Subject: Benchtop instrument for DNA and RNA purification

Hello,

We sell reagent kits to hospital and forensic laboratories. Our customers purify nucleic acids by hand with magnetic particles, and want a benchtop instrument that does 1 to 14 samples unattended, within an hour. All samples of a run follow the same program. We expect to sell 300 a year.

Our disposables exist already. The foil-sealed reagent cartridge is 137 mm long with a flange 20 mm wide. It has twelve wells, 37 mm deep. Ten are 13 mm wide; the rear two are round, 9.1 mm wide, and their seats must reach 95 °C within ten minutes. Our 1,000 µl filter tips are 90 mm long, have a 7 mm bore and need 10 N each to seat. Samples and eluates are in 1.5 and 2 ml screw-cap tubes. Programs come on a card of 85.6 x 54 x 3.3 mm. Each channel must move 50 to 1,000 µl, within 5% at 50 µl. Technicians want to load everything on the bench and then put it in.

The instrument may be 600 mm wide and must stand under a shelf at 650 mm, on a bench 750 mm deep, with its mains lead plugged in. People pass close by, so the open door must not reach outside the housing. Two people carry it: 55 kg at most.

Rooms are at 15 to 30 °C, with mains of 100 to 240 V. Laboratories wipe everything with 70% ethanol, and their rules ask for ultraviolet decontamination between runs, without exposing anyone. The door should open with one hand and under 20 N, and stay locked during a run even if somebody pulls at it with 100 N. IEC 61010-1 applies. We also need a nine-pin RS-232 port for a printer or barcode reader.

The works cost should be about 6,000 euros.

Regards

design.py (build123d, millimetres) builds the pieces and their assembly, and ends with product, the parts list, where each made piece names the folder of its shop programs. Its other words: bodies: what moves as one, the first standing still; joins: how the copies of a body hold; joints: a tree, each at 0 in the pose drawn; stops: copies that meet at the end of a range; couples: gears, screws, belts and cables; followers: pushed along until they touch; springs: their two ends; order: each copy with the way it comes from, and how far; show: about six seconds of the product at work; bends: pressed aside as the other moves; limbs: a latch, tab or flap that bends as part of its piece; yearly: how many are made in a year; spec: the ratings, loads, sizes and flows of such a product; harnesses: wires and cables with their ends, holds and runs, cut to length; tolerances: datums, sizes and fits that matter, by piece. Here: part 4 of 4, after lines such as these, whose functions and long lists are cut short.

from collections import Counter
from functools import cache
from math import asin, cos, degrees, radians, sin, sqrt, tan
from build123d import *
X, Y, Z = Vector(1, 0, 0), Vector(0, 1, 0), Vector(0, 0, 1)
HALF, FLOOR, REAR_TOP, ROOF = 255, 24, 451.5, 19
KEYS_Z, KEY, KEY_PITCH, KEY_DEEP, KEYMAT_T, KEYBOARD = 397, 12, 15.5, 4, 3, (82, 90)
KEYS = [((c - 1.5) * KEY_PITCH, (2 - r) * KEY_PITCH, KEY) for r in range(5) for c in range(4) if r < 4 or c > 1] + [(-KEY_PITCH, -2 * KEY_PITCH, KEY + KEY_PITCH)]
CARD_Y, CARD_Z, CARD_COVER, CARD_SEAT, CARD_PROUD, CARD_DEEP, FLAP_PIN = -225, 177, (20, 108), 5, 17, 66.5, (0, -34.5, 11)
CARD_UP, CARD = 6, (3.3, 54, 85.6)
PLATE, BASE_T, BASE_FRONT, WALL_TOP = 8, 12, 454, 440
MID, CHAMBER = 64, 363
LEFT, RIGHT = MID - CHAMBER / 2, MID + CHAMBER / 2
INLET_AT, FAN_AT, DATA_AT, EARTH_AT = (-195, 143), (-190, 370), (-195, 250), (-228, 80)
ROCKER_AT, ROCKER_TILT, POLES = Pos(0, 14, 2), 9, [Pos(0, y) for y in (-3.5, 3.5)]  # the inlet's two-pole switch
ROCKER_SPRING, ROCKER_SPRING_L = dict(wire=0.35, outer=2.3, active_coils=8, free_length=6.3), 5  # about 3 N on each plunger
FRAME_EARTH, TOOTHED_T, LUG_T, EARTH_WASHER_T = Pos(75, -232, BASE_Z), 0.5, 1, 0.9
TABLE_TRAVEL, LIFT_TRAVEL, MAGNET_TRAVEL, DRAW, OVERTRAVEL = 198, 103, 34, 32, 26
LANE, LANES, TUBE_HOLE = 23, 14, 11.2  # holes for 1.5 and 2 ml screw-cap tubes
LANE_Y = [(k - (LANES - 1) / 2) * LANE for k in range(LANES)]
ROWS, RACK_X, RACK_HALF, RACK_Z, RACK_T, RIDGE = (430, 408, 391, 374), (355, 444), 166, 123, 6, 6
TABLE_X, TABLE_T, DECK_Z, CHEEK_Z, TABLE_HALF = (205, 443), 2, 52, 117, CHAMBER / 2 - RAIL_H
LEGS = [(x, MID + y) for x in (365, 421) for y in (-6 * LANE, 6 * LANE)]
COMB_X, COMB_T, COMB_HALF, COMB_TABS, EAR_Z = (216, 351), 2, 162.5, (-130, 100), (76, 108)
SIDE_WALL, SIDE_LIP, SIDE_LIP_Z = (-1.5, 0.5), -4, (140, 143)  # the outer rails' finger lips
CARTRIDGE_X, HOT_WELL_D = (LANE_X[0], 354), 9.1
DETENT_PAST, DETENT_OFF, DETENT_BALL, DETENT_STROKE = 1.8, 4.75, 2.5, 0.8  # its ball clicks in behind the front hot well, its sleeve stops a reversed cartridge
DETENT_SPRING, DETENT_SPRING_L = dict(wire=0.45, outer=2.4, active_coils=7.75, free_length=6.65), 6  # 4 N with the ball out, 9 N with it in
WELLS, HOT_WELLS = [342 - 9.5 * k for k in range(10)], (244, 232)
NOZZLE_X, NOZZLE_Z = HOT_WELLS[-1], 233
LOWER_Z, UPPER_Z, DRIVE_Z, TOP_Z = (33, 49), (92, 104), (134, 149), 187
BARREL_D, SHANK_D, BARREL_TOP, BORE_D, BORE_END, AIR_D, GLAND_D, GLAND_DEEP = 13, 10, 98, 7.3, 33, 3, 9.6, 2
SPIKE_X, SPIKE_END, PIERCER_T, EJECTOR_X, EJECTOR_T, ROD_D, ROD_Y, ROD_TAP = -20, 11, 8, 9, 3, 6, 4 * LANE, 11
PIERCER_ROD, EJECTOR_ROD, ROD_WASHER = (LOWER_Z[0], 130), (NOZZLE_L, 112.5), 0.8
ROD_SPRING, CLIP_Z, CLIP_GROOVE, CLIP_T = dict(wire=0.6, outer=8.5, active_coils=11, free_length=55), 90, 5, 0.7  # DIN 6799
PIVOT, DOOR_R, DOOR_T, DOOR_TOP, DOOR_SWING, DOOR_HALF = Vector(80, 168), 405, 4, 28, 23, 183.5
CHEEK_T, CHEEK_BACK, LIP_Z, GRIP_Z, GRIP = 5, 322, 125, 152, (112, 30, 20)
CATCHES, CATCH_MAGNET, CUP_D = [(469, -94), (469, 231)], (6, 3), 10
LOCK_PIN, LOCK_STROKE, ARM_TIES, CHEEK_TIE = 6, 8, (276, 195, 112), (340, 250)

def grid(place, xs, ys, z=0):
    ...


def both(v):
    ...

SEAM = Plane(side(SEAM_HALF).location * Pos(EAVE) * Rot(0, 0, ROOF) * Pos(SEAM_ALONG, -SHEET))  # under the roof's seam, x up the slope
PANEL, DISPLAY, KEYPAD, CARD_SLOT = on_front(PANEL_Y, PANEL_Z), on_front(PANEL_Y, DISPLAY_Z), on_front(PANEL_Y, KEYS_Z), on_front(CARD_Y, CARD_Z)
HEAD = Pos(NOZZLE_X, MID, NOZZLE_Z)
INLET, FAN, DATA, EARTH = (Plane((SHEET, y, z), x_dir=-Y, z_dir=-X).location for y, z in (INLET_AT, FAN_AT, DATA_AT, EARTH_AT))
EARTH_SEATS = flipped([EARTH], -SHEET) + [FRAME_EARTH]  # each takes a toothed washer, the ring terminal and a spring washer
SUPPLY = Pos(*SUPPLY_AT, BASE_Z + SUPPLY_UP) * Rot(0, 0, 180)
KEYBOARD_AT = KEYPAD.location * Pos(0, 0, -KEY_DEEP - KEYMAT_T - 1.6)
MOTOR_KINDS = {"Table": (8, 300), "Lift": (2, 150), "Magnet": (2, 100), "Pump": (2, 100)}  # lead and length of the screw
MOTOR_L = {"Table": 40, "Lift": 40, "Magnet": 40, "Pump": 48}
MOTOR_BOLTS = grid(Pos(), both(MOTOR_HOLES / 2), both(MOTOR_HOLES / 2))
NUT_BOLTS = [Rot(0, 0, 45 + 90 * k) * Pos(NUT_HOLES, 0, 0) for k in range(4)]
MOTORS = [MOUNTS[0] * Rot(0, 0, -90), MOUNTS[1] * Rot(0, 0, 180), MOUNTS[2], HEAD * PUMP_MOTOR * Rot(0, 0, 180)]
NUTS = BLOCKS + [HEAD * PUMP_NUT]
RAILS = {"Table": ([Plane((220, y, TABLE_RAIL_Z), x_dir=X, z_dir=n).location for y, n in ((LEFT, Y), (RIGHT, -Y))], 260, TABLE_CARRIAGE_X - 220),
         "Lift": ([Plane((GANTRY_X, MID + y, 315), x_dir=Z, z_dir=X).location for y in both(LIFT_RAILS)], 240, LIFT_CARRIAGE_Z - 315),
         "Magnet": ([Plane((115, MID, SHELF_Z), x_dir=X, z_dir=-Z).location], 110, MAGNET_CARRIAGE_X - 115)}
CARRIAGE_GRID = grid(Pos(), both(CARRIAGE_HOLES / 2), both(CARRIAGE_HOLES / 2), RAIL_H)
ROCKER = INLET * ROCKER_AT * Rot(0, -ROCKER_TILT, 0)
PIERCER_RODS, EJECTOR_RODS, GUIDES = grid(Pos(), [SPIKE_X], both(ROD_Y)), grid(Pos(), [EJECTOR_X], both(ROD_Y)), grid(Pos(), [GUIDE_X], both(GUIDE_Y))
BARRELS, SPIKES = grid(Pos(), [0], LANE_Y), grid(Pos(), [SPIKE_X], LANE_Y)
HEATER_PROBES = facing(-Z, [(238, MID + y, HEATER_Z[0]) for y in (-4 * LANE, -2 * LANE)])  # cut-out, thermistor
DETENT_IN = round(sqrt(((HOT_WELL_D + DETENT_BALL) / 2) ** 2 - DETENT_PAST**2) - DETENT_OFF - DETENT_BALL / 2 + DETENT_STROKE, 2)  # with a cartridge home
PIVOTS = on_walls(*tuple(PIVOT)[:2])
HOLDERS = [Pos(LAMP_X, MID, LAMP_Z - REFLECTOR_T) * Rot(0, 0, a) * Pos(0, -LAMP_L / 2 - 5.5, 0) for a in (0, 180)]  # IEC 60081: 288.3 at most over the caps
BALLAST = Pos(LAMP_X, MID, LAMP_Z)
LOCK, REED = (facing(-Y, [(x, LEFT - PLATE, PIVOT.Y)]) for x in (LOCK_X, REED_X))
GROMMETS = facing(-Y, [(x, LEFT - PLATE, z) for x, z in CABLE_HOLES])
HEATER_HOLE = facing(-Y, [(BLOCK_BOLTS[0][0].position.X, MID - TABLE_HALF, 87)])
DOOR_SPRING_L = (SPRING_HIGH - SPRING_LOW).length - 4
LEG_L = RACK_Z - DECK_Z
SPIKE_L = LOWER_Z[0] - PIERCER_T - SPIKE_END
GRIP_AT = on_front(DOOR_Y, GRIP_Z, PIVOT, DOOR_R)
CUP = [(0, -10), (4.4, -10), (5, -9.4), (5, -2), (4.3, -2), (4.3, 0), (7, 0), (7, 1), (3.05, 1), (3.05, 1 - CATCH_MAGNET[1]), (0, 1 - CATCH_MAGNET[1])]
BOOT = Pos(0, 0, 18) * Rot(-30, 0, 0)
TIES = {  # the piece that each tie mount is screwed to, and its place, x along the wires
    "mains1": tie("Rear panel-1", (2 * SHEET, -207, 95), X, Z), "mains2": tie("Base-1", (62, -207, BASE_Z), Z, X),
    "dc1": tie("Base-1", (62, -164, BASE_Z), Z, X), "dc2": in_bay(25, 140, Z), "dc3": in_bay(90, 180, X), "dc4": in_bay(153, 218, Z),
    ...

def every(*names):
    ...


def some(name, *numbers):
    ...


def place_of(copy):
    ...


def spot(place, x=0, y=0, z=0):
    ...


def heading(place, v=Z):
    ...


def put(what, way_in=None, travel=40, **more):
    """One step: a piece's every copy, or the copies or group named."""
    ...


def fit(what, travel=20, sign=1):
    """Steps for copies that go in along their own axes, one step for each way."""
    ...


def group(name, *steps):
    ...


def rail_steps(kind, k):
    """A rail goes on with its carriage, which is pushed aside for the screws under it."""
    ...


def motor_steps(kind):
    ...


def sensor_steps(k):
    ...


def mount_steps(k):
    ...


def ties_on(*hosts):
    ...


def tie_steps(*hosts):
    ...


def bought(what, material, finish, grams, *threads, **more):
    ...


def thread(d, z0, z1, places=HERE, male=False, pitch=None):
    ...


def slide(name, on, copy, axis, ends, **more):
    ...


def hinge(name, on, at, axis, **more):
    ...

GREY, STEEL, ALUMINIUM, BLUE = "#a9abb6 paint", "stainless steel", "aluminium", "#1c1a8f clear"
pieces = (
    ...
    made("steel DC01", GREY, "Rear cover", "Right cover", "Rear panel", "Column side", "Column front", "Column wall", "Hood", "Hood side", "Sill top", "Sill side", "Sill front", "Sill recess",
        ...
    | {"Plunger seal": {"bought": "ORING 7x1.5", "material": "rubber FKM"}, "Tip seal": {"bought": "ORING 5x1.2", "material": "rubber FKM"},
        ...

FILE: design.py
       "Data socket": bought("D-sub 9 panel connector, RS-232", "zinc steel", "zinc steel", 9, thread(3, 0, -4, grid(Pos(), both(12.5), [0]))),
       "Display": bought("vacuum fluorescent display module 20 x 4, I2C, 98 x 60, 5 V 1.5 W", "glass", "black", 70),
       "Status lamp": {"bought": "LED 3", "finish": "green, lit"},
       "Card socket": bought("memory card socket for 54 mm cards, 5 V", "pbt", "black plastic", 8),
       "Lamp holder": bought("twin push-in lamp holder G5 with contact clips", "pc", "white plastic", 12, thread(3, 0, -8, grid(Pos(), both(20), [0]))),
       "UV tube": bought("germicidal UV lamp T5, G5, 8 W, 288 long", "quartz glass", "clear", 25),
       "Ballast": bought("electronic lamp ballast 24 V, 2 x 8 W", "aluminium", ALUMINIUM, 60, thread(3, 0, 3, grid(Pos(), [0], both(45)))),
       "Program card": bought("program card 85.6 x 54 x 3.3", "pc", "white plastic", 20, prop=True),
       "Cartridge": bought("reagent cartridge, 12 wells", "PP", "white plastic", 14),
       "Tip": bought("filter tip 1000 ul", "PP", "clear", 0.9),
       "Tip holder": bought("tip holder", "PP", "clear", 1.8, prop=True),
       "Elution tube": bought("screw-cap tube 1.5 ml", "PP", "clear", 1.1, prop=True), "Sample tube": bought("screw-cap tube 2 ml", "PP", "clear", 1.2, prop=True)})
for name, threads in (("Tip rack", thread(5, RACK_Z, RACK_Z + RACK_T, [Pos(*p) for p in LEGS])), ("Rack leg", thread(5, LEG_L + 1, LEG_L + 6, male=True)),
                      ("Piercer bar", thread(4, LOWER_Z[0] - PIERCER_T, LOWER_Z[0], SPIKES)), ("Spike", thread(4, SPIKE_L + 1.5, SPIKE_L + 7.5, male=True)),
                      ("Magnet cup", thread(CUP_D, CUP[0][1], CUP[3][1], male=True))):
    pieces[name]["threads"] = threads
pieces["Key dome"]["flexible"] = True
for kind, (_, length, _) in RAILS.items():
    unit = f"profile rail and carriage miniature 15, long, {length} long, 6.37 kN"
    pieces[f"{kind} rail"] = bought(unit, "bearing steel", "ground steel", round(1.06 * length))
    pieces[f"{kind} carriage"] = bought(unit, "bearing steel", "ground steel", 92, thread(3, 0, -4.5, CARRIAGE_GRID))
for kind, (lead, length) in MOTOR_KINDS.items():
    unit = f"lead screw stepper motor 17 x {MOTOR_L[kind]}, Tr8 x {lead}, {length} long, 1.7 A, tapped nut"
    pieces[f"{kind} motor"] = bought(unit, "laminated steel", "black paint", 7.5 * MOTOR_L[kind], thread(3, 0, -4.5, MOTOR_BOLTS))
    pieces[f"{kind} lead screw"] = bought(unit, "stainless steel 304", "rolled steel", length // 3, thread(8, 3, length, male=True, pitch=2))
    pieces[f"{kind} lead nut"] = bought(unit, "brass", "brass", 14, thread(8, -3.5, 11.5, pitch=2), thread(3, 0, -3.5, NUT_BOLTS))

bodies = {
    "frame": ["Base-1"],
    "table": every("Table", "Table shim", "Table carriage", "Table carriage screw", "Table block screw", "Table lead nut", "Heater block", "Heater post", "Heater screw", "Heater mat", "Thermal cut-out", "Thermistor",
                   "Heater plate", "Mat screw", "Table nut screw", "Table grommet") + ["Nut block-1"] + ties_on("Table-1"),
    "head": every("Head plate", "Lower bar", "Upper bar", "Motor bar", "Bar screw", "Motor bar screw", "Syringe barrel", "Plunger seal", "Tip seal", "Guide shaft", "Rod bush",
                  "Lift carriage", "Lift carriage screw", "Lift lead nut", "Lift nut screw", "Pump motor", "Pump motor screw")
    + ["Nut block-2", "Home sensor-4", "Sensor nut-4"] + some("Block screw", 1, 2) + every("Dowel")[8:] + ties_on("Head plate-1", "Motor bar-1"),
    "magnets": every("Magnet carrier", "Magnet bar", "Magnet bar screw", "Bead magnet", "Magnet carriage", "Magnet carriage screw", "Magnet lead nut", "Magnet nut screw")
    + ["Nut block-3"] + some("Block screw", 3, 4),
    "plungers": every("Drive bar", "Plunger", "Plunger washer", "Keeper", "Keeper screw", "Ball bush", "Pump lead nut", "Pump nut screw"),
    "piercer": every("Piercer bar", "Spike", "Piercer rod", "Piercer screw") + some("Rod washer", 1, 2) + some("Rod screw", 1, 2) + some("Rod clip", 1, 2),
    "ejector": every("Ejector plate", "Ejector rod", "Ejector screw") + some("Rod washer", 3, 4) + some("Rod screw", 3, 4) + some("Rod clip", 3, 4),
    **{f"{kind.lower()} screw": every(f"{kind} lead screw") for kind in MOTOR_KINDS},
    "door": every("Door skin", "Door lip", "Door grip", "Door cheek", "Door arm", "Door strike", "Cheek washer", "Cheek screw", "Arm post", "Switch magnet", "Reflector", "Reflector nut", "Reflector screw",
                  "Lamp holder", "Holder screw", "Ballast", "Ballast screw", "UV tube") + ties_on("Reflector-1", "Door cheek-1", "Door arm-1"),
    "lock": every("Lock pin"), "flap": ["Card flap-1", "Flap magnet-2"], "rocker": every("Rocker"), **{f"pole {k}": [f"Rocker plunger-{k}"] for k in (1, 2)}, "fan": every("Fan rotor"),
    "tip rack": every("Tip rack", "Rack leg"), "card": every("Program card"), "detent": ["Detent ball-7"],  # each lane's ball moves as this one does
    "cartridge rack": every("Rack comb", "Rack rail", "Side rail", "Rack stop", "Rack screw", "Detent", "Idle detent spring") + ["Detent spring-2"]
    + [ball for ball in every("Detent ball") if ball != "Detent ball-7"] + ["Cartridge-1"],
    "cartridge": ["Cartridge-2"], "tip": every("Tip"), "tip holder": every("Tip holder"), "elution tube": every("Elution tube"), "sample tube": every("Sample tube")}

AXES = {"Table": ("table", "frame", [0, TABLE_TRAVEL]), "Lift": ("head", "frame", [0, LIFT_TRAVEL]), "Magnet": ("magnets", "frame", [0, MAGNET_TRAVEL]), "Pump": ("plungers", "head", [-DRAW, OVERTRAVEL + 1])}
OPEN, RACK_FREE, RACK_LIFT, DETENT_OVER = {"door": DOOR_SWING}, 50, 78, round(DETENT_STROKE - DETENT_IN, 2)
PIERCE, EJECT, FULL_DRAW = PIERCER_ROD[1] - UPPER_Z[1], EJECTOR_ROD[1] - UPPER_Z[1], 26
DIP = 54  # the head's travel to pipette; it pierces at 92, and ejects at 76, where the spikes stay 4 above the next row


def run(**travels):
    """The lead screws' angles for the slides' travels."""
    return {f"{kind.lower()} screw": travels[name] * 360 / MOTOR_KINDS[kind][0] for kind, (name, _, _) in AXES.items() if name in travels}


joints = [
    *[slide(name, on, NUTS[n], heading(MOTORS[n]), ends) for n, (name, on, ends) in enumerate(AXES.values())],
    *[hinge(f"{kind.lower()} screw", on, spot(MOTORS[n]), heading(MOTORS[n], -Z), range=[end * 360 / MOTOR_KINDS[kind][0] for end in ends],
            after=run(table=ROWS[1] - NOZZLE_X) if kind == "Lift" else {}) for n, (kind, (_, on, ends)) in enumerate(AXES.items())],
    slide("piercer", "head", place_of("Piercer rod-1"), -Z, [0, PIERCE]), slide("ejector", "head", place_of("Ejector rod-1"), -Z, [0, EJECT]),
    hinge("door", "frame", spot(PIVOTS[0]), -Y, range=[0, DOOR_SWING], holds_by=["Catch magnet-1", "Door strike-1"]),
    slide("lock", "frame", LOCK[0], Y, [0, LOCK_STROKE]),  # the pin is the bolt: it enters the hole in the shut door's left arm
    hinge("flap", "frame", spot(CARD_SLOT.location, *FLAP_PIN), Y, range=[0, 90], holds_by=every("Flap magnet")),
    hinge("rocker", "frame", spot(ROCKER), Z, range=[0, 2 * ROCKER_TILT]), hinge("fan", "frame", spot(FAN), X),
    *[slide(f"pole {k}", "rocker", place_of(f"Rocker plunger-{k}"), heading(ROCKER), [0, 0.5]) for k in (1, 2)],
    slide("card", "frame", CARD_SLOT.location, heading(CARD_SLOT.location), [0, 80], comes_out=True, after={"flap": 90}),
    slide("tip rack", "table", place_of("Rack leg-1"), Z, [0, 85], comes_out=True, holds_by="hand", after=OPEN),
    slide("cartridge rack", "table", Pos(COMB_X[0], MID, DECK_Z), Z, [0, RACK_FREE], comes_out=True, holds_by="hand", after=OPEN),  # then out of its slots; with the tips off the head it goes on over the sill
    slide("cartridge", "cartridge rack", place_of("Cartridge-2"), X, [0, 140], comes_out=True, holds_by=["Detent ball-7", "Cartridge-2"], after=OPEN | {"cartridge rack": RACK_FREE}),
    slide("detent", "cartridge rack", place_of("Detent-7"), -Y, [-DETENT_IN, DETENT_OVER]),
    slide("tip", "head", place_of("Tip-1"), -Z, [0, 12], comes_out=True, holds_by=["Tip seal-8", "Tip-1"]),
    *[slide(name.lower(), "tip rack", place_of(f"{name}-1"), Z, [0, lift], comes_out=True, after=OPEN) for name, lift in (("Tip holder", 85), ("Elution tube", 40), ("Sample tube", 40))]]

# TIG seams and plug welds on the covers; "glue" is cement on the door, retaining compound on ball bushes and barrels, tape on filters, seam seal and bracket, a patch of adhesive polyester film over each dome, and else epoxy
joins = [[f"{a}-1", f"{b}-1", how] for how, pairs in {
    "weld": [("Rear cover", "Right cover"), ("Column side", "Column front"), ("Column front", "Column wall"), ("Column wall", "Hood"), ("Hood", "Hood side"), ("Column wall", "Sill top"),
             ("Column wall", "Sill front"), ("Sill top", "Sill side"), ("Sill top", "Sill recess"), ("Sill top", "Sill front"), ("Sill recess", "Sill front"),
             ("Seam lip", "Hood"), ("Seam lip", "Column front")],
    "glue": [("Upper filter", "Rear cover"), ("Lower filter", "Rear cover"), ("Reader bracket", "Column side"), ("Panel bezel", "Column front"), ("Display window", "Panel bezel"),
             ("Door grip", "Door skin"), ("Seam seal", "Seam lip"), ("Switch magnet", "Door arm"), ("Flap magnet", "Card frame"), ("Flap pin", "Card frame")],
    "press": [("Earth stud", "Rear panel"), ("Cord plug", "Inlet")], "snap": [("Table grommet", "Table")], "rests": [("Drip tray", "Base")]}.items() for a, b in pairs]
joins += [[copy, f"{base}-1", how] for name, base, how in (
    ("Door cheek", "Door skin", "glue"), ("Door cheek", "Door lip", "glue"), ("Door strike", "Door lip", "glue"), ("Bead magnet", "Magnet bar", "glue"), ("Status lamp", "Panel bezel", "glue"),
    ("Grommet", "Left wall", "snap"), ("Tray pin", "Base", "press"), ("Guide shaft", "Upper bar", "press"), ("Ball bush", "Drive bar", "glue"), ("Rod bush", "Lower bar", "press"),
    ("Syringe barrel", "Lower bar", "glue"), ("Clinch nut", "Rear panel", "press"), ("Key dome", "Key board", "glue")) for copy in every(name)]
joins += [["Sill front-2", f"{name}-1", "weld"] for name in ("Sill top", "Sill side", "Sill recess")] + [["Flap magnet-2", "Card flap-1", "glue"]]
joins += [[lug, host, "weld"] for lug, host in zip(every("Cover lug"), every("Sill front") + 2 * ["Rear cover-1"])]
joins += [[pin, f"{host}-1", "press"] for pin, host in zip(every("Dowel"), 2 * ["Base"] + 2 * ["Left wall"] + 4 * ["Right wall"] + 4 * ["Head plate"])]
joins += [[magnet, cup, "glue"] for magnet, cup in zip(every("Catch magnet"), every("Magnet cup"))]
joins += [["Cartridge-1", rail, "rests"] for rail in some("Rack rail", 7, 8)]  # it slides in and clicks home like its neighbour
joins += [[lamp, holder, "snap"] for lamp in every("UV tube") for holder in every("Lamp holder")]

TO_LUGS = [[0, 0, 160], [-150, 0, 0], [0, 0, 290], [-350, 0, 0]]  # the sill's screws are reached through the raised door; with it shut they come over the gantry
LANE_SPRINGS = sorted(every("Detent spring", "Idle detent spring"), key=lambda copy: place_of(copy).position.Y)
order = (
    put("Base") + tie_steps("Base-1") + fit("Tray pin") + put("Supply spacer", Z) + put("Supply", Z) + fit("Supply screw", 25) + fit(["Toothed washer-14"]) + fit(["Earth washer-2"]) + fit("Earth screw")
    + group("left side", put("Left wall"), rail_steps("Table", 1), put(["Splash guard-1"], Y), fit(every("Guard screw")[:3]), mount_steps(1), fit("Cover post"), fit("Post screw"), fit("Standoff"), fit("Grommet"), tie_steps("Left wall-1"))
    + put("@left side", Z) + fit(some("Dowel", 1, 2)) + fit(some("Wall screw", 1, 2, 3), 20)
    + group("magnet slide", put("Shelf"), tie_steps("Shelf-1"), rail_steps("Magnet", 1), mount_steps(3), put("Magnet carrier", -Z), fit("Magnet carriage screw"), put(["Nut block-3"], Z, 60), fit(some("Block screw", 3, 4)), motor_steps("Magnet"))
    + group("magnet comb", put("Magnet bar"), put("Bead magnet", X))
    + group("gantry", put("Gantry"), tie_steps("Gantry-1"), rail_steps("Lift", 1), rail_steps("Lift", 2), mount_steps(2), put("@magnet slide", -X), fit("Shelf screw"), put("@magnet comb", X), fit("Magnet bar screw"))
    + put("@gantry", Y) + fit(some("Dowel", 3, 4)) + fit(some("Wall screw", 4, 5, 6))
    + group("right side", put("Right wall"), rail_steps("Table", 2), put(["Splash guard-2"], -Y), fit(every("Guard screw")[3:]))
    + put("@right side", Y) + fit(every("Dowel")[4:8]) + fit(some("Wall screw", *range(7, 13)))
    + fit("Foot", 5) + fit("Foot screw") + put("Drip tray", Z) + group("heater", put("Heater block"), put("Heater mat", -X), put("Heater plate", -X), fit("Mat screw"), fit("Heater post"), fit(every("Thermal cut-out", "Thermistor")))
    + group("table", put("Table"), tie_steps("Table-1"), fit("Table grommet"), put("@heater", Z), fit("Heater screw"))
    + put("@table", X, 250) + put("Table shim", Z, 60) + fit("Table carriage screw") + put(["Nut block-1"], -Y, 60) + fit("Table block screw", 12) + motor_steps("Table")
    + group("pump drive", put("Drive bar"), fit("Ball bush"), fit("Plunger", 90), fit("Plunger washer"), fit("Keeper"), fit("Keeper screw"))
    + group("pump", put("Motor bar"), tie_steps("Motor bar-1"), sensor_steps(4), motor_steps("Pump")[:2], put("@pump drive", -Z, 80), motor_steps("Pump")[2:])
    + group("head plate", put("Head plate"), tie_steps("Head plate-1"), put(["Nut block-2"], -X), fit(some("Block screw", 1, 2)))
    + group("piercer", put("Piercer bar"), fit("Spike", sign=-1), fit("Piercer rod"), fit("Piercer screw"))
    + group("ejector", put("Ejector plate"), fit("Ejector rod"), fit("Ejector screw"))
    + group("head", put("Lower bar"), fit("Rod bush"), fit("Syringe barrel", 60), fit("Plunger seal"), put("@piercer", -Z, 110), put("@ejector", -Z, 110), fit("Tip seal", sign=-1), fit("Rod spring", 90),
            put(some("Rod clip", 1, 2), -X, 15), put(some("Rod clip", 3, 4), X, 15), put("Upper bar", Z), fit("Guide shaft"), fit("Rod washer"), fit("Rod screw"), put("@head plate", -X), fit(every("Dowel")[8:]), fit("Bar screw"), put("@pump", Z, 110), fit("Motor bar screw"))
    + put("@head", X, 150) + fit("Lift carriage screw", 70) + motor_steps("Lift")
    + [step for k, rail in enumerate(["Side rail-1", *every("Rack rail")], 1) for step in group(f"rail {k}", put([rail]), put([f"Detent-{k}", f"Detent ball-{k}", LANE_SPRINGS[k - 1]], -Y))]
    + group("cartridge rack", put("Rack stop"), *[put(f"@rail {k + 1}", X) for k in range(LANES)], put(["Side rail-2"], X), put("Rack comb", X), fit("Rack screw"), put("Cartridge", X, 140))
    + put("@cartridge rack", path=[[0, 0, RACK_LIFT], [250, 0, 0]])
    + group("tip rack", put("Tip rack"), fit("Rack leg", sign=-1), put(every("Tip holder", "Elution tube", "Sample tube"), Z, 90)) + put("@tip rack", Z, 85) + put("Tip", -Z, 12)
    + group("lamps", put("Reflector"), tie_steps("Reflector-1"), put("Lamp holder", -Z), fit("Holder screw"), put("Ballast", Z), fit("Ballast screw"))
    + group("door", put("Door skin"), fit("Door grip"), put("Door cheek", -X), put("Door lip", -Z), put("Door strike", -Z), put(["Door arm-1"], -Y), put(["Door arm-2"], Y), fit("Cheek washer"), fit("Cheek screw"), fit("Switch magnet"),
            put("@lamps", -X, 100), fit("Reflector screw"), fit("Reflector nut", 8), put("UV tube", -Z), fit("Pivot bush", sign=-1), tie_steps("Door cheek-1", "Door arm-1"))
    + put("@door", X, 300) + fit("Pivot washer") + fit("Pivot screw") + fit(every("Door buffer", "Wall post", "Arm post"), 10) + put(["Door spring-1"], Y) + put(["Door spring-2"], -Y)
    + put(every("Lock solenoid", "Lock pin"), -Y) + fit("Door switch") + fit(["Sensor nut-5"], 30) + fit("Controller") + fit("Board screw")
    + group("rear panel", put("Rear panel"), tie_steps("Rear panel-1"), put("Earth stud", -X), fit("Clinch nut"), fit(["Toothed washer-13"]), fit(["Earth washer-1"]), fit("Earth nut"), put(every("Inlet", "Rocker", "Rocker plunger", "Rocker spring", "Contact blade"), -X), fit("Inlet screw"), fit("Inlet nut", 30), put(every("Fan", "Fan rotor"), X), fit("Fan screw", 35), fit("Fan nut"),
            put("Data socket", X), fit("Jack post"))
    + put("@rear panel", -X) + fit(some("Toothed washer", *range(1, 7))) + fit("Panel screw")
    + group("keys", put("Key board"), fit("Key dome"))
    + group("panel", put("Panel bezel"), fit("Display window"), fit("Status lamp", sign=-1), fit("Keymat", sign=-1), put("@keys", heading(KEYBOARD_AT, -Z), 20), fit("Key board screw"), fit("Display", sign=-1), fit("Display screw"))
    + group("card slot", put("Card frame"), fit(["Flap magnet-1"]), group("flap", put("Card flap"), fit(["Flap magnet-2"], sign=-1)), put("@flap", heading(CARD_SLOT.location)), fit("Flap pin", sign=-1))
    + group("front cover", put("Column front"), put("Column side", -Y), put("Column wall", Y), put("Hood", Y), put("Hood side", Y), put(["Sill front-1"], Y), put("Sill recess", Y), put(["Sill front-2"], Y),
            put(some("Cover lug", 1, 2), -X), put("Sill top", Z), put("Sill side", Y), put("Seam lip", heading(SEAM.location, -X)), put("Seam seal", heading(SEAM.location, -X)),
            fit("Magnet cup"), fit("Catch magnet"), fit("Catch nut", 30, -1), put("@panel", heading(PANEL.location, -Z)), put("@card slot", heading(CARD_SLOT.location), 80), fit("Card frame screw"), fit("Program card", 90, -1), fit("Card socket", sign=-1), fit("Card socket screw"), fit("Reader bracket"))
    + put("@front cover", X, 250)
    + put(some("Toothed washer", 7, 8), path=TO_LUGS) + put(some("Cover screw", 1, 2), path=TO_LUGS)
    + group("rear cover", put("Rear cover"), put("Right cover", Y), put(some("Cover lug", 3, 4), Y), put(every("Upper filter", "Lower filter"), Y)) + put("@rear cover", -X, 360)
    + fit(some("Toothed washer", *range(9, 13)), 12) + fit(every("Seam screw", "Eave screw") + every("Cover screw")[2:], 12) + fit(every("Transport knob", "Cord plug")))


# Wiring
def end(copy, by, at, out, **more):
    return {"on": copy, "by": by, "at": [round(v, 2) for v in at], "out": list(out)} | more


def port(ref, board="Controller-1"):
    return {"board": board, "ref": ref}


def harness(name, after, ends, runs, wires, **holds):
    """Wires are (net, from, to, size and colour, amps); the runs' holds are the tie mounts of those names."""
    for key in (k for run in runs for k in (run["via"] if isinstance(run, dict) else run) if isinstance(k, str) and k in TIES):
        at = TIES[key][1]
        holds[key] = {"tie": f"Tie mount-{list(TIES).index(key) + 1}", "at": spot(at, z=6.5), "along": heading(at, X)}
    return {"name": name, "after": after, "ends": ends, "holds": holds, "runs": runs, "wires": [list(wire) for wire in wires]}

def axis_harness(n, *runs):
    """Motor and home sensor of one axis."""
    sensor = f"Home sensor-{n}"
    ends = {"ctl": port(f"J{n + 1}") | {"keyed": "label with the axis's name"}, "sensor": end(sensor, "lead", spot(place_of(sensor), z=35), heading(place_of(sensor))),
            "motor": end(f"{list(AXES)[n - 1]} motor-1", "JST PH 6", spot(MOTORS[n - 1], 0, -27, 5 - MOTOR_L[list(AXES)[n - 1]]), heading(MOTORS[n - 1], -Y), row=heading(MOTORS[n - 1], X))}
    coils = zip((f"A{n}", f"AN{n}", f"B{n}", f"BN{n}"), (1, 4, 3, 6), ("black", "green", "red", "blue"))
    wires = [(net, f"ctl.{k}", f"motor.{pin}", f"AWG24 {colour} flex", 1.2) for k, (net, pin, colour) in enumerate(coils, 1)]
    wires += [(net, f"ctl.{k + 4}", f"sensor.{k}", f"AWG26 {colour} flex", 0.01) for k, (net, colour) in enumerate((("24V_AUX", "brown"), ("GND", "blue"), (f"SENSE{n}", "black")), 1)]
    return harness(f"{list(AXES)[n - 1]} axis", WIRED, ends, list(runs), wires)


def straight(nets, a, b, size, amps):
    return [(net, f"{a}.{k}", f"{b}.{k}", f"{size} {colour}", amps) for k, (net, colour) in enumerate(zip(nets.split(), ("red", "black", "white", "yellow", "green", "blue")), 1)]


def through(k):
    return spot(GROMMETS[k], z=-PLATE / 2)


WIRED, TERMINAL_X, TERMINAL_Z = "Board screw-1", 105.5, 10
BOOT_END, DISPLAY_BACK, SOCKET_BACK = place_of("Cord plug-1") * BOOT, place_of("Display-1"), place_of("Card socket-1")
DATA_PINS = {str(k): spot(place_of("Data socket-1"), 2.77 * (3 - k), 1.42, -10) for k in (2, 3, 5)}  # TIA-574, the instrument's end
harnesses = [
    harness("Mains", "@rear panel",
            {"inlet": end("Inlet-1", "spade 4.8", spot(INLET, 0, 17.5, -32), X, row=list(Y), pitch=8), "earth": end("Inlet-1", "spade 4.8", spot(INLET, 0, -11.5, -32), X),
             "stud": end("Earth stud-1", "ring M4", spot(EARTH_SEATS[0], z=TOOTHED_T), Z, row=list(X)), "frame": end("Earth screw-1", "ring M4", spot(EARTH_SEATS[1], z=TOOTHED_T), -X, row=list(Z)),
             "supply": end("Supply-1", "ferrule", spot(SUPPLY, TERMINAL_X, 17, TERMINAL_Z), -X, row=list(Y), pitch=9.5)},
            [["inlet", 105, [55, -207, 135], "mains1", 85, "mains2", 38, "supply"], ["earth", 95, [50, -220, 120], "stud", 110, [18, -234, 102], [35, -234, 55], "frame"], ["frame", 75, [38, -220, 46], "mains2"]],
            [("L", "inlet.1", "supply.1", "0.75 mm2 brown", 1.2), ("N", "inlet.2", "supply.2", "0.75 mm2 blue", 1.2),
             ("PE", "earth.1", "stud.1", "0.75 mm2 green-yellow", 0), ("PE", "stud.1", "frame.1", "0.75 mm2 green-yellow", 0), ("PE", "frame.1", "supply.3", "0.75 mm2 green-yellow", 0)]),
    harness("24 V", WIRED, {"supply": end("Supply-1", "ferrule", spot(SUPPLY, TERMINAL_X, -26, TERMINAL_Z), -X, row=list(-Y), pitch=9.5), "ctl": port("J1")},
            [["supply", 38, "dc1", 140, [18, -168, 75], "dc2", 90, "dc3", 85, "dc4", 37, "ctl"]], straight("VIN GND", "supply", "ctl", "1.5 mm2", 8)),
    axis_harness(1, ["ctl", 55, "table5", 70, "table4", 100, [305, -132, 140], "table3", 126, "table2", 85, [65, -132, 135], "table1", 65, "sensor"], ["table4", 135, [320, -160, 138], [350, -195, 120], "motor"]),
    axis_harness(2, ["ctl", 130, through(0), "lift", 100, "motor"], ["lift", 90, "sensor"]),
    axis_harness(3, ["ctl", 135, through(0), "lift", 75, "magnet1", 140, "magnet2", 95, "magnet3", 135, "motor"], ["magnet3", 55, "sensor"]),
    axis_harness(4, ["ctl", 130, through(1), "pump0", 36, "pump1"], {"via": ["pump1", 155, [188, -72, 312], "pump2"], "cover": "spiral"}, ["pump2", 90, [190, -48, 432], "pump3", 75, "motor"], ["pump3", 50, "sensor"]),
    harness("Heater", WIRED,
            {"ctl": port("J6"), "mat": end("Heater mat-1", "lead", spot(place_of("Heater mat-1"), -85, 12.5, 0.75), (0.6, 0, -0.8)),
             "cutout": end("Thermal cut-out-1", "lead", spot(HEATER_PROBES[0], z=11), -Z), "ntc": end("Thermistor-1", "lead", spot(HEATER_PROBES[1], z=8), -Z)},
            [["ctl", 50, "heater2"], {"via": ["heater2", 255, [225, -205, 140], "block"], "cover": "spiral"}, ["block", 105, spot(HEATER_HOLE[0]), "heater1", 80, "ntc"], ["heater1", 32, "cutout"], ["heater1", 55, "mat"]],
            [("24V_HEAT", "ctl.1", "cutout.1", "AWG20 red silicone", 5), ("HOT", "cutout.2", "mat.1", "AWG20 red silicone", 5), ("HEAT", "ctl.2", "mat.2", "AWG20 black silicone", 5),
             ("NTC", "ctl.3", "ntc.1", "AWG22 white silicone", 0.001), ("GND", "ctl.4", "ntc.2", "AWG22 blue silicone", 0.001)],
            block={"tie": "Nut block-1", "at": [HEATER_HOLE[0].position.X, LEFT - PLATE - 7, 90], "along": list(Y)}),
    harness("Door", WIRED, {"ctl": port("J7"), "lock": end("Lock solenoid-1", "lead", spot(LOCK[0], z=34), -Y), "reed": end("Door switch-1", "lead", spot(place_of("Door switch-1"), z=28), -Y)},
            [["ctl", 55, "door", 95, "lock"], ["door", 65, "reed"]],
            straight("24V_AUX LOCK", "ctl", "lock", "AWG24", 0.2) + [("+5V", "ctl.3", "reed.1", "AWG26 white", 0.01), ("DOOR", "ctl.4", "reed.2", "AWG26 white", 0.01)]),
    harness("UV feed", WIRED, {"ctl": port("J8"), "ballast": end("Ballast-1", "lead", spot(BALLAST, -8, -40, 11), -Y)},
            [["ctl", 60, "uv7", 150, through(2), "uv6", 100, [70, -96, 155], "uv5", 90, [145, -104, 158], "uv4", 82, "uv3", 125, [320, -98, 185], "uv2", 125, [345, -85, 305], "uv1", 65, "ballast"]],
            straight("24V_UV UV", "ctl", "ballast", "AWG24 flex", 0.8)),
    *[harness(f"Lamp leads {k}", "Ballast screw-1", {"ballast": end("Ballast-1", "lead", spot(BALLAST, 6, 40 * sign, 11), Y * sign), "holder": end(f"Lamp holder-{k}", "spring", spot(HOLDERS[k - 1], z=4), Z, pitch=3)},
              [["ballast", 130, "holder"]], straight(f"LAMP{k}A LAMP{k}B", "ballast", "holder", "AWG22 PTFE", 0.2)) for k, sign in ((1, -1), (2, 1))],
    harness("Rear", "@rear panel", {"ctl": port("J9"), "fan": end("Fan-1", "lead", spot(FAN, -30, -18, -14), Y), "data": end("Data socket-1", "solder", spot(place_of("Data socket-1"), z=-10), X, pins=DATA_PINS)},
            [["ctl", 60, "rear1", 55, "rear2", 65, "fan"], ["rear2", 120, "data"]],
            straight("24V_AUX FAN", "ctl", "fan", "AWG26", 0.1) + [("TX", "ctl.3", "data.2", "AWG26 white", 0.01), ("RX", "ctl.4", "data.3", "AWG26 yellow", 0.01), ("GND", "ctl.5", "data.5", "AWG26 black", 0.01)]),
    harness("Panel", "@front cover", {"ctl": port("J10"), "keys": port("J1", "Key board-1")}, [["ctl", 50, "panel", 125, "keys"]], straight("+5V GND SDA SCL", "ctl", "keys", "AWG26", 0.35)),
    harness("Card", "@front cover", {"ctl": port("J11"), "socket": end("Card socket-1", "JST PH 6", spot(SOCKET_BACK, z=-12), heading(SOCKET_BACK, -Z), row=heading(SOCKET_BACK, Y))},
            [["ctl", 65, "card", 140, "socket"]], straight("+5V GND MOSI MISO SCK CARD_CS", "ctl", "socket", "AWG26", 0.05)),
    harness("Display", "Display screw-1", {"keys": port("J2", "Key board-1"), "display": end("Display-1", "JST PH 4", spot(DISPLAY_BACK, -30, -22.5, -7.6), heading(DISPLAY_BACK, -Z), row=list(Y))},
            [["keys", 36, "display"]], straight("+5V GND SDA SCL", "keys", "display", "AWG26", 0.3)),
    harness("Status lamps", "Display screw-1",
            {"keys": port("J3", "Key board-1")} | {f"lamp{k}": end(copy, "solder", spot(place_of(copy), z=-4), heading(place_of(copy), -Z), row=list(Y), pitch=2.5) for k, copy in enumerate(every("Status lamp"), 1)},
            [["keys", 60, "fork", 75, "lamp1"], ["fork", 60, "lamp2"]],
            [(net, f"keys.{2 * k - 2 + pin}", f"lamp{k}.{pin}", f"AWG26 {colour}", 0.01) for k in (1, 2) for pin, net, colour in ((1, f"LED{k}", "red"), (2, "GND", "black"))],
            fork={"at": spot(DISPLAY_BACK, 10, 0, -20), "along": heading(DISPLAY_BACK, Y)}),
    # The cord goes on to a wall plug
    {"name": "Mains cord", "ends": {"plug": end("Inlet-1", "C13", spot(BOOT_END, z=32), heading(BOOT_END), drawn="Cord plug-1"), "wall": {"by": "open", "at": [-190, INLET_AT[0], 3.5], "out": list(X)}},
     "runs": [["plug", 240, [-85, INLET_AT[0], 120], [-110, INLET_AT[0], 30], "wall"]], "cables": [{"kind": "3x0.75 mains cord", "d": 6.2, "from": "plug", "to": "wall", "amps": 1.2}]}]


def act(name, joint, grip, at, by, *curve):
    return {"act": name, "joint": joint, "from": curve[0][0], "to": curve[-1][0], "grip": grip, "at": at, "hold": "Base-1", "by": by, "curve": list(curve), "source": "worked"}


START_KEY, START_DOME, KEY_TILT = KEYS[-1], every("Key dome")[-1], 4
POLE_PAIRS = [list(pair) for pair in zip(every("Rocker plunger"), every("Contact blade"))]
DOOR_FORCES = [*every("Door spring"), *[list(pair) for pair in zip(every("Catch magnet"), every("Door strike"))]]
acts = [
    act("open card flap", "flap", "Card flap-1", spot(CARD_SLOT.location, 0, 45, 11), [every("Flap magnet")], [0, 5.5], [2, 0.8], [6, 0.1], [90, -0.1]),
    act("insert card", "card", "Program card-1", spot(place_of("Program card-1"), z=CARD[2] - 4), [["Card socket-1", "Program card-1"], "socket contacts"], [80, 0.1], [5, 0.1], [4, 12], [0, 8]),
    act("switch on", "rocker", "Rocker-1", spot(place_of("Rocker-1"), 7, 0, 2.9), [*every("Rocker spring"), *POLE_PAIRS], [0, 2.7], [7.7, 2.1], [10.3, -0.1], [2 * ROCKER_TILT, -0.9]),
    act("door", "door", "Door grip-1", spot(GRIP_AT.location, 0, GRIP[1] / 2 - 2.5, -8), DOOR_FORCES, [0, 14], [0.3, 2], [1, -2.5], [DOOR_SWING, -1.5]),
    act("slide cartridge in", "cartridge", "Cartridge-2", spot(place_of("Cartridge-2"), CARTRIDGE_X[1] - 2, 0, 0.6), ["Detent spring-1", ["Detent ball-7", "Cartridge-2"], ["Cartridge-2", "Rack rail-7"]],
        [140, 0.05], [16.5, 0.05], [16, 3.5], [13.8, 2.5], [12, 0.2], [4.5, 0.05], [4, 3.5], [DETENT_PAST, 2.5], [0, 0.3]),
    act("lift cartridge rack", "cartridge rack", "Side rail-2", spot(place_of("Side rail-2"), 0, SIDE_WALL[0], SIDE_LIP_Z[0] + 1.5), [], [0, 11], [RACK_FREE, 11]),
    act("load tip holder", "tip holder", "Tip holder-1", spot(place_of("Tip holder-1"), 5.6, 0, 2), [], [85, -0.02], [0, -0.02]),
    act("load sample tube", "sample tube", "Sample tube-1", spot(place_of("Sample tube-1"), 4.7, 0, 9), [], [40, -0.01], [0, -0.01]),
    act("lift tip rack", "tip rack", "Tip rack-1", [RACK_X[0] + RIDGE / 2, MID + LANE_Y[9], RACK_Z + RACK_T + RIDGE], [], [0, 4.5], [85, 4.5]),
    act("shut door", "door", "Door grip-1", spot(GRIP_AT.location, 0, 2.5 - GRIP[1] / 2, -8), DOOR_FORCES, [DOOR_SWING, 1.5], [1, 2.5], [0.3, -2], [0, -14]),
    act("key press", "start key", "Keymat-1", spot(place_of("Keymat-1"), *START_KEY[:2], KEYMAT_T + KEY_DEEP + 1.2), [START_DOME], [0, 0], [2.2, 3.1], [3, 2.7], [KEY_TILT, 4.4]),
    act("tube from hole", "elution tube", "Elution tube-1", spot(place_of("Elution tube-1"), z=5), [], [0, 0.01], [40, 0.01])]

TIP_SEATING, SEAL_DRAG, MOTOR_TORQUE = 10 * LANES, 8 * LANES, {40: 300, 48: 420}  # N for all lanes; N mm by motor length, at low speed and 1.2 A rms
spec = {
    "size": [570, 2 * HALF, 570],  # the depth is with the cord's plug
    "grams": 48000, "volts": 230, "watts": 200, "hot": {"Heater block-1": 95, "Heater mat-1": 145}, "range_c": [15, 95], "meets": ["water", "ethanol"],
    "mates": [["Tip rack-1", "tube 1.5 hole"], ["Tip rack-1", "tube 2 hole"]], "wetted": ["Tip-1", "Cartridge-1", "Sample tube-1", "Elution tube-1", "Spike-1"],
    "work": [{"drive": f"{kind.lower()} screw", "by": "motor", "out": name, "travel": ends[1] - ends[0], "newtons": newtons, "rated": MOTOR_TORQUE[MOTOR_L[kind]]}
             for (kind, (name, _, ends)), newtons in zip(AXES.items(), (20, TIP_SEATING, 10, TIP_SEATING + SEAL_DRAG))],
    "loads": [{"on": "Tip rack-1", "newtons": TIP_SEATING, "way": [0, 0, -1], "at": [ROWS[1], MID, RACK_Z + RACK_T]},
              {"on": "Lower bar-1", "newtons": TIP_SEATING, "way": [0, 0, 1], "at": spot(HEAD, z=LOWER_Z[0])}],
    "acts": acts}

product = {
    "name": "Benchtop nucleic acid purifier, 14 lanes",
    "yearly": 300,
    "pieces": pieces,
    "bodies": bodies,
    "joins": joins,
    "joints": joints,
    "stops": [{"joint": name, "at": end, "between": [f"Nut block-{n + 1}", plate]} for n, ((name, _, ends), plate) in enumerate(zip(AXES.values(), ("Left wall-1", "Gantry-1", "Shelf-1"))) for end in ends]
    + [{"joint": joint, "at": end, "between": [f"{a}-1", b]} for joint, end, a, b in (
        ("plungers", -DRAW, "Ball bush", "Motor bar-1"), ("plungers", OVERTRAVEL + 1, "Ball bush", "Upper bar-1"), ("piercer", 0, "Piercer bar", "Lower bar-1"), ("piercer", PIERCE, "Upper bar", "Rod washer-1"),
        ("ejector", 0, "Ejector plate", "Syringe barrel-4"), ("ejector", EJECT, "Upper bar", "Rod washer-3"), ("door", 0, "Door strike", "Magnet cup-1"), ("door", DOOR_SWING, "Door arm", "Door buffer-1"),
        ("flap", 0, "Card flap", "Card frame-1"), ("flap", 90, "Card flap", "Card frame-1"), ("cartridge", 0, "Rack stop", "Cartridge-2"),
        ("rocker", 0, "Rocker", "Inlet-1"), ("rocker", 2 * ROCKER_TILT, "Rocker", "Inlet-1"))],
    "couples": [{"follows": AXES[kind][0], "drive": f"{kind.lower()} screw", "ratio": lead / 360, "starts": lead // 2, "between": every(f"{kind} lead nut", f"{kind} lead screw")} for kind, (lead, _) in MOTOR_KINDS.items()],
    "followers": [{"joint": "piercer", "between": ["Rod screw-1", "Drive bar-1"], "toward": -1}, {"joint": "ejector", "between": ["Rod screw-3", "Drive bar-1"], "toward": -1},
                  {"joint": "detent", "between": ["Detent ball-7", "Cartridge-2"], "toward": -1}, *[{"joint": f"pole {k}", "between": pair, "toward": -1} for k, pair in enumerate(POLE_PAIRS, 1)],
                  {"joint": "tip", "between": ["Tip-1", "Ejector plate-1"], "toward": -1}],  # the plate strips the tip, which then drops and does not follow it back
    "springs": [{"copy": copy, "from": [body, spot(place_of(copy), z=CLIP_Z - LOWER_Z[1])], "to": ["head", spot(place_of(copy))]}
                for copy, body in zip(every("Rod spring"), ["piercer"] * 2 + ["ejector"] * 2)]
    + [{"copy": copy, "from": ["door", spot(place_of(copy))], "to": ["frame", spot(place_of(copy), z=DOOR_SPRING_L)]} for copy in every("Door spring")]
    + [{"copy": copy, "from": [f"pole {k}", spot(place_of(copy))], "to": ["rocker", spot(place_of(copy), z=ROCKER_SPRING_L)]} for k, copy in enumerate(every("Rocker spring"), 1)]
    + [{"copy": copy, "from": ["cartridge rack", spot(place_of(copy))], "to": ["detent", spot(place_of(copy), z=DETENT_SPRING_L - DETENT_IN)]} for copy in some("Detent spring", 1)],
    "bends": [[START_DOME, "Keymat-1"]],
    # All 19 keys tilt on their webs as the start key does
    "limbs": [{"name": "start key", "of": "Keymat-1", "box": [[START_KEY[0] + s * (START_KEY[2] + 1) / 2, START_KEY[1] + s * (KEY + 1) / 2, 5 + 5 * s] for s in (-1, 1)],
               "at": spot(place_of("Keymat-1"), START_KEY[0], START_KEY[1] + KEY / 2 + 0.5, KEYMAT_T), "axis": list(Y), "range": [0, KEY_TILT]}],
    "tolerances": {name: {"general": "ISO 2768-mK", "features": [{"at": spot(p, z=sum(zs) / 2), "size": "H7", "position": 0.04} for p in GUIDES]}
                   for name, zs in (("Upper bar", UPPER_Z), ("Drive bar", DRIVE_Z))}
    | {"Syringe barrel": {"general": "ISO 2768-fH", "features": [{"at": [GLAND_D / 2, 0, BARREL_TOP - GLAND_DEEP / 2], "size": "H8", "ra": 0.8}]},
       "together": [["Base", "Left wall"], ["Base", "Right wall"], ["Gantry", "Left wall"], ["Gantry", "Right wall"], ["Head plate", "Lower bar"], ["Head plate", "Upper bar"]]},  # dowel holes, once the frame is set square
    "harnesses": harnesses,
    "spec": spec,
    "order": order,
    "show": [{"move": move, "seconds": seconds} for move, seconds in (
        (OPEN, 0.8), (run(table=WELLS[0] - NOZZLE_X), 0.8), (run(head=DIP), 0.7), (run(plungers=-FULL_DRAW), 0.7), (run(magnets=MAGNET_TRAVEL), 0.5),
        (run(plungers=0), 0.7), (run(head=0, magnets=0), 0.7), (run(table=0) | {"door": 0}, 0.9))] + [{"light": True, "seconds": 0.5}],
}
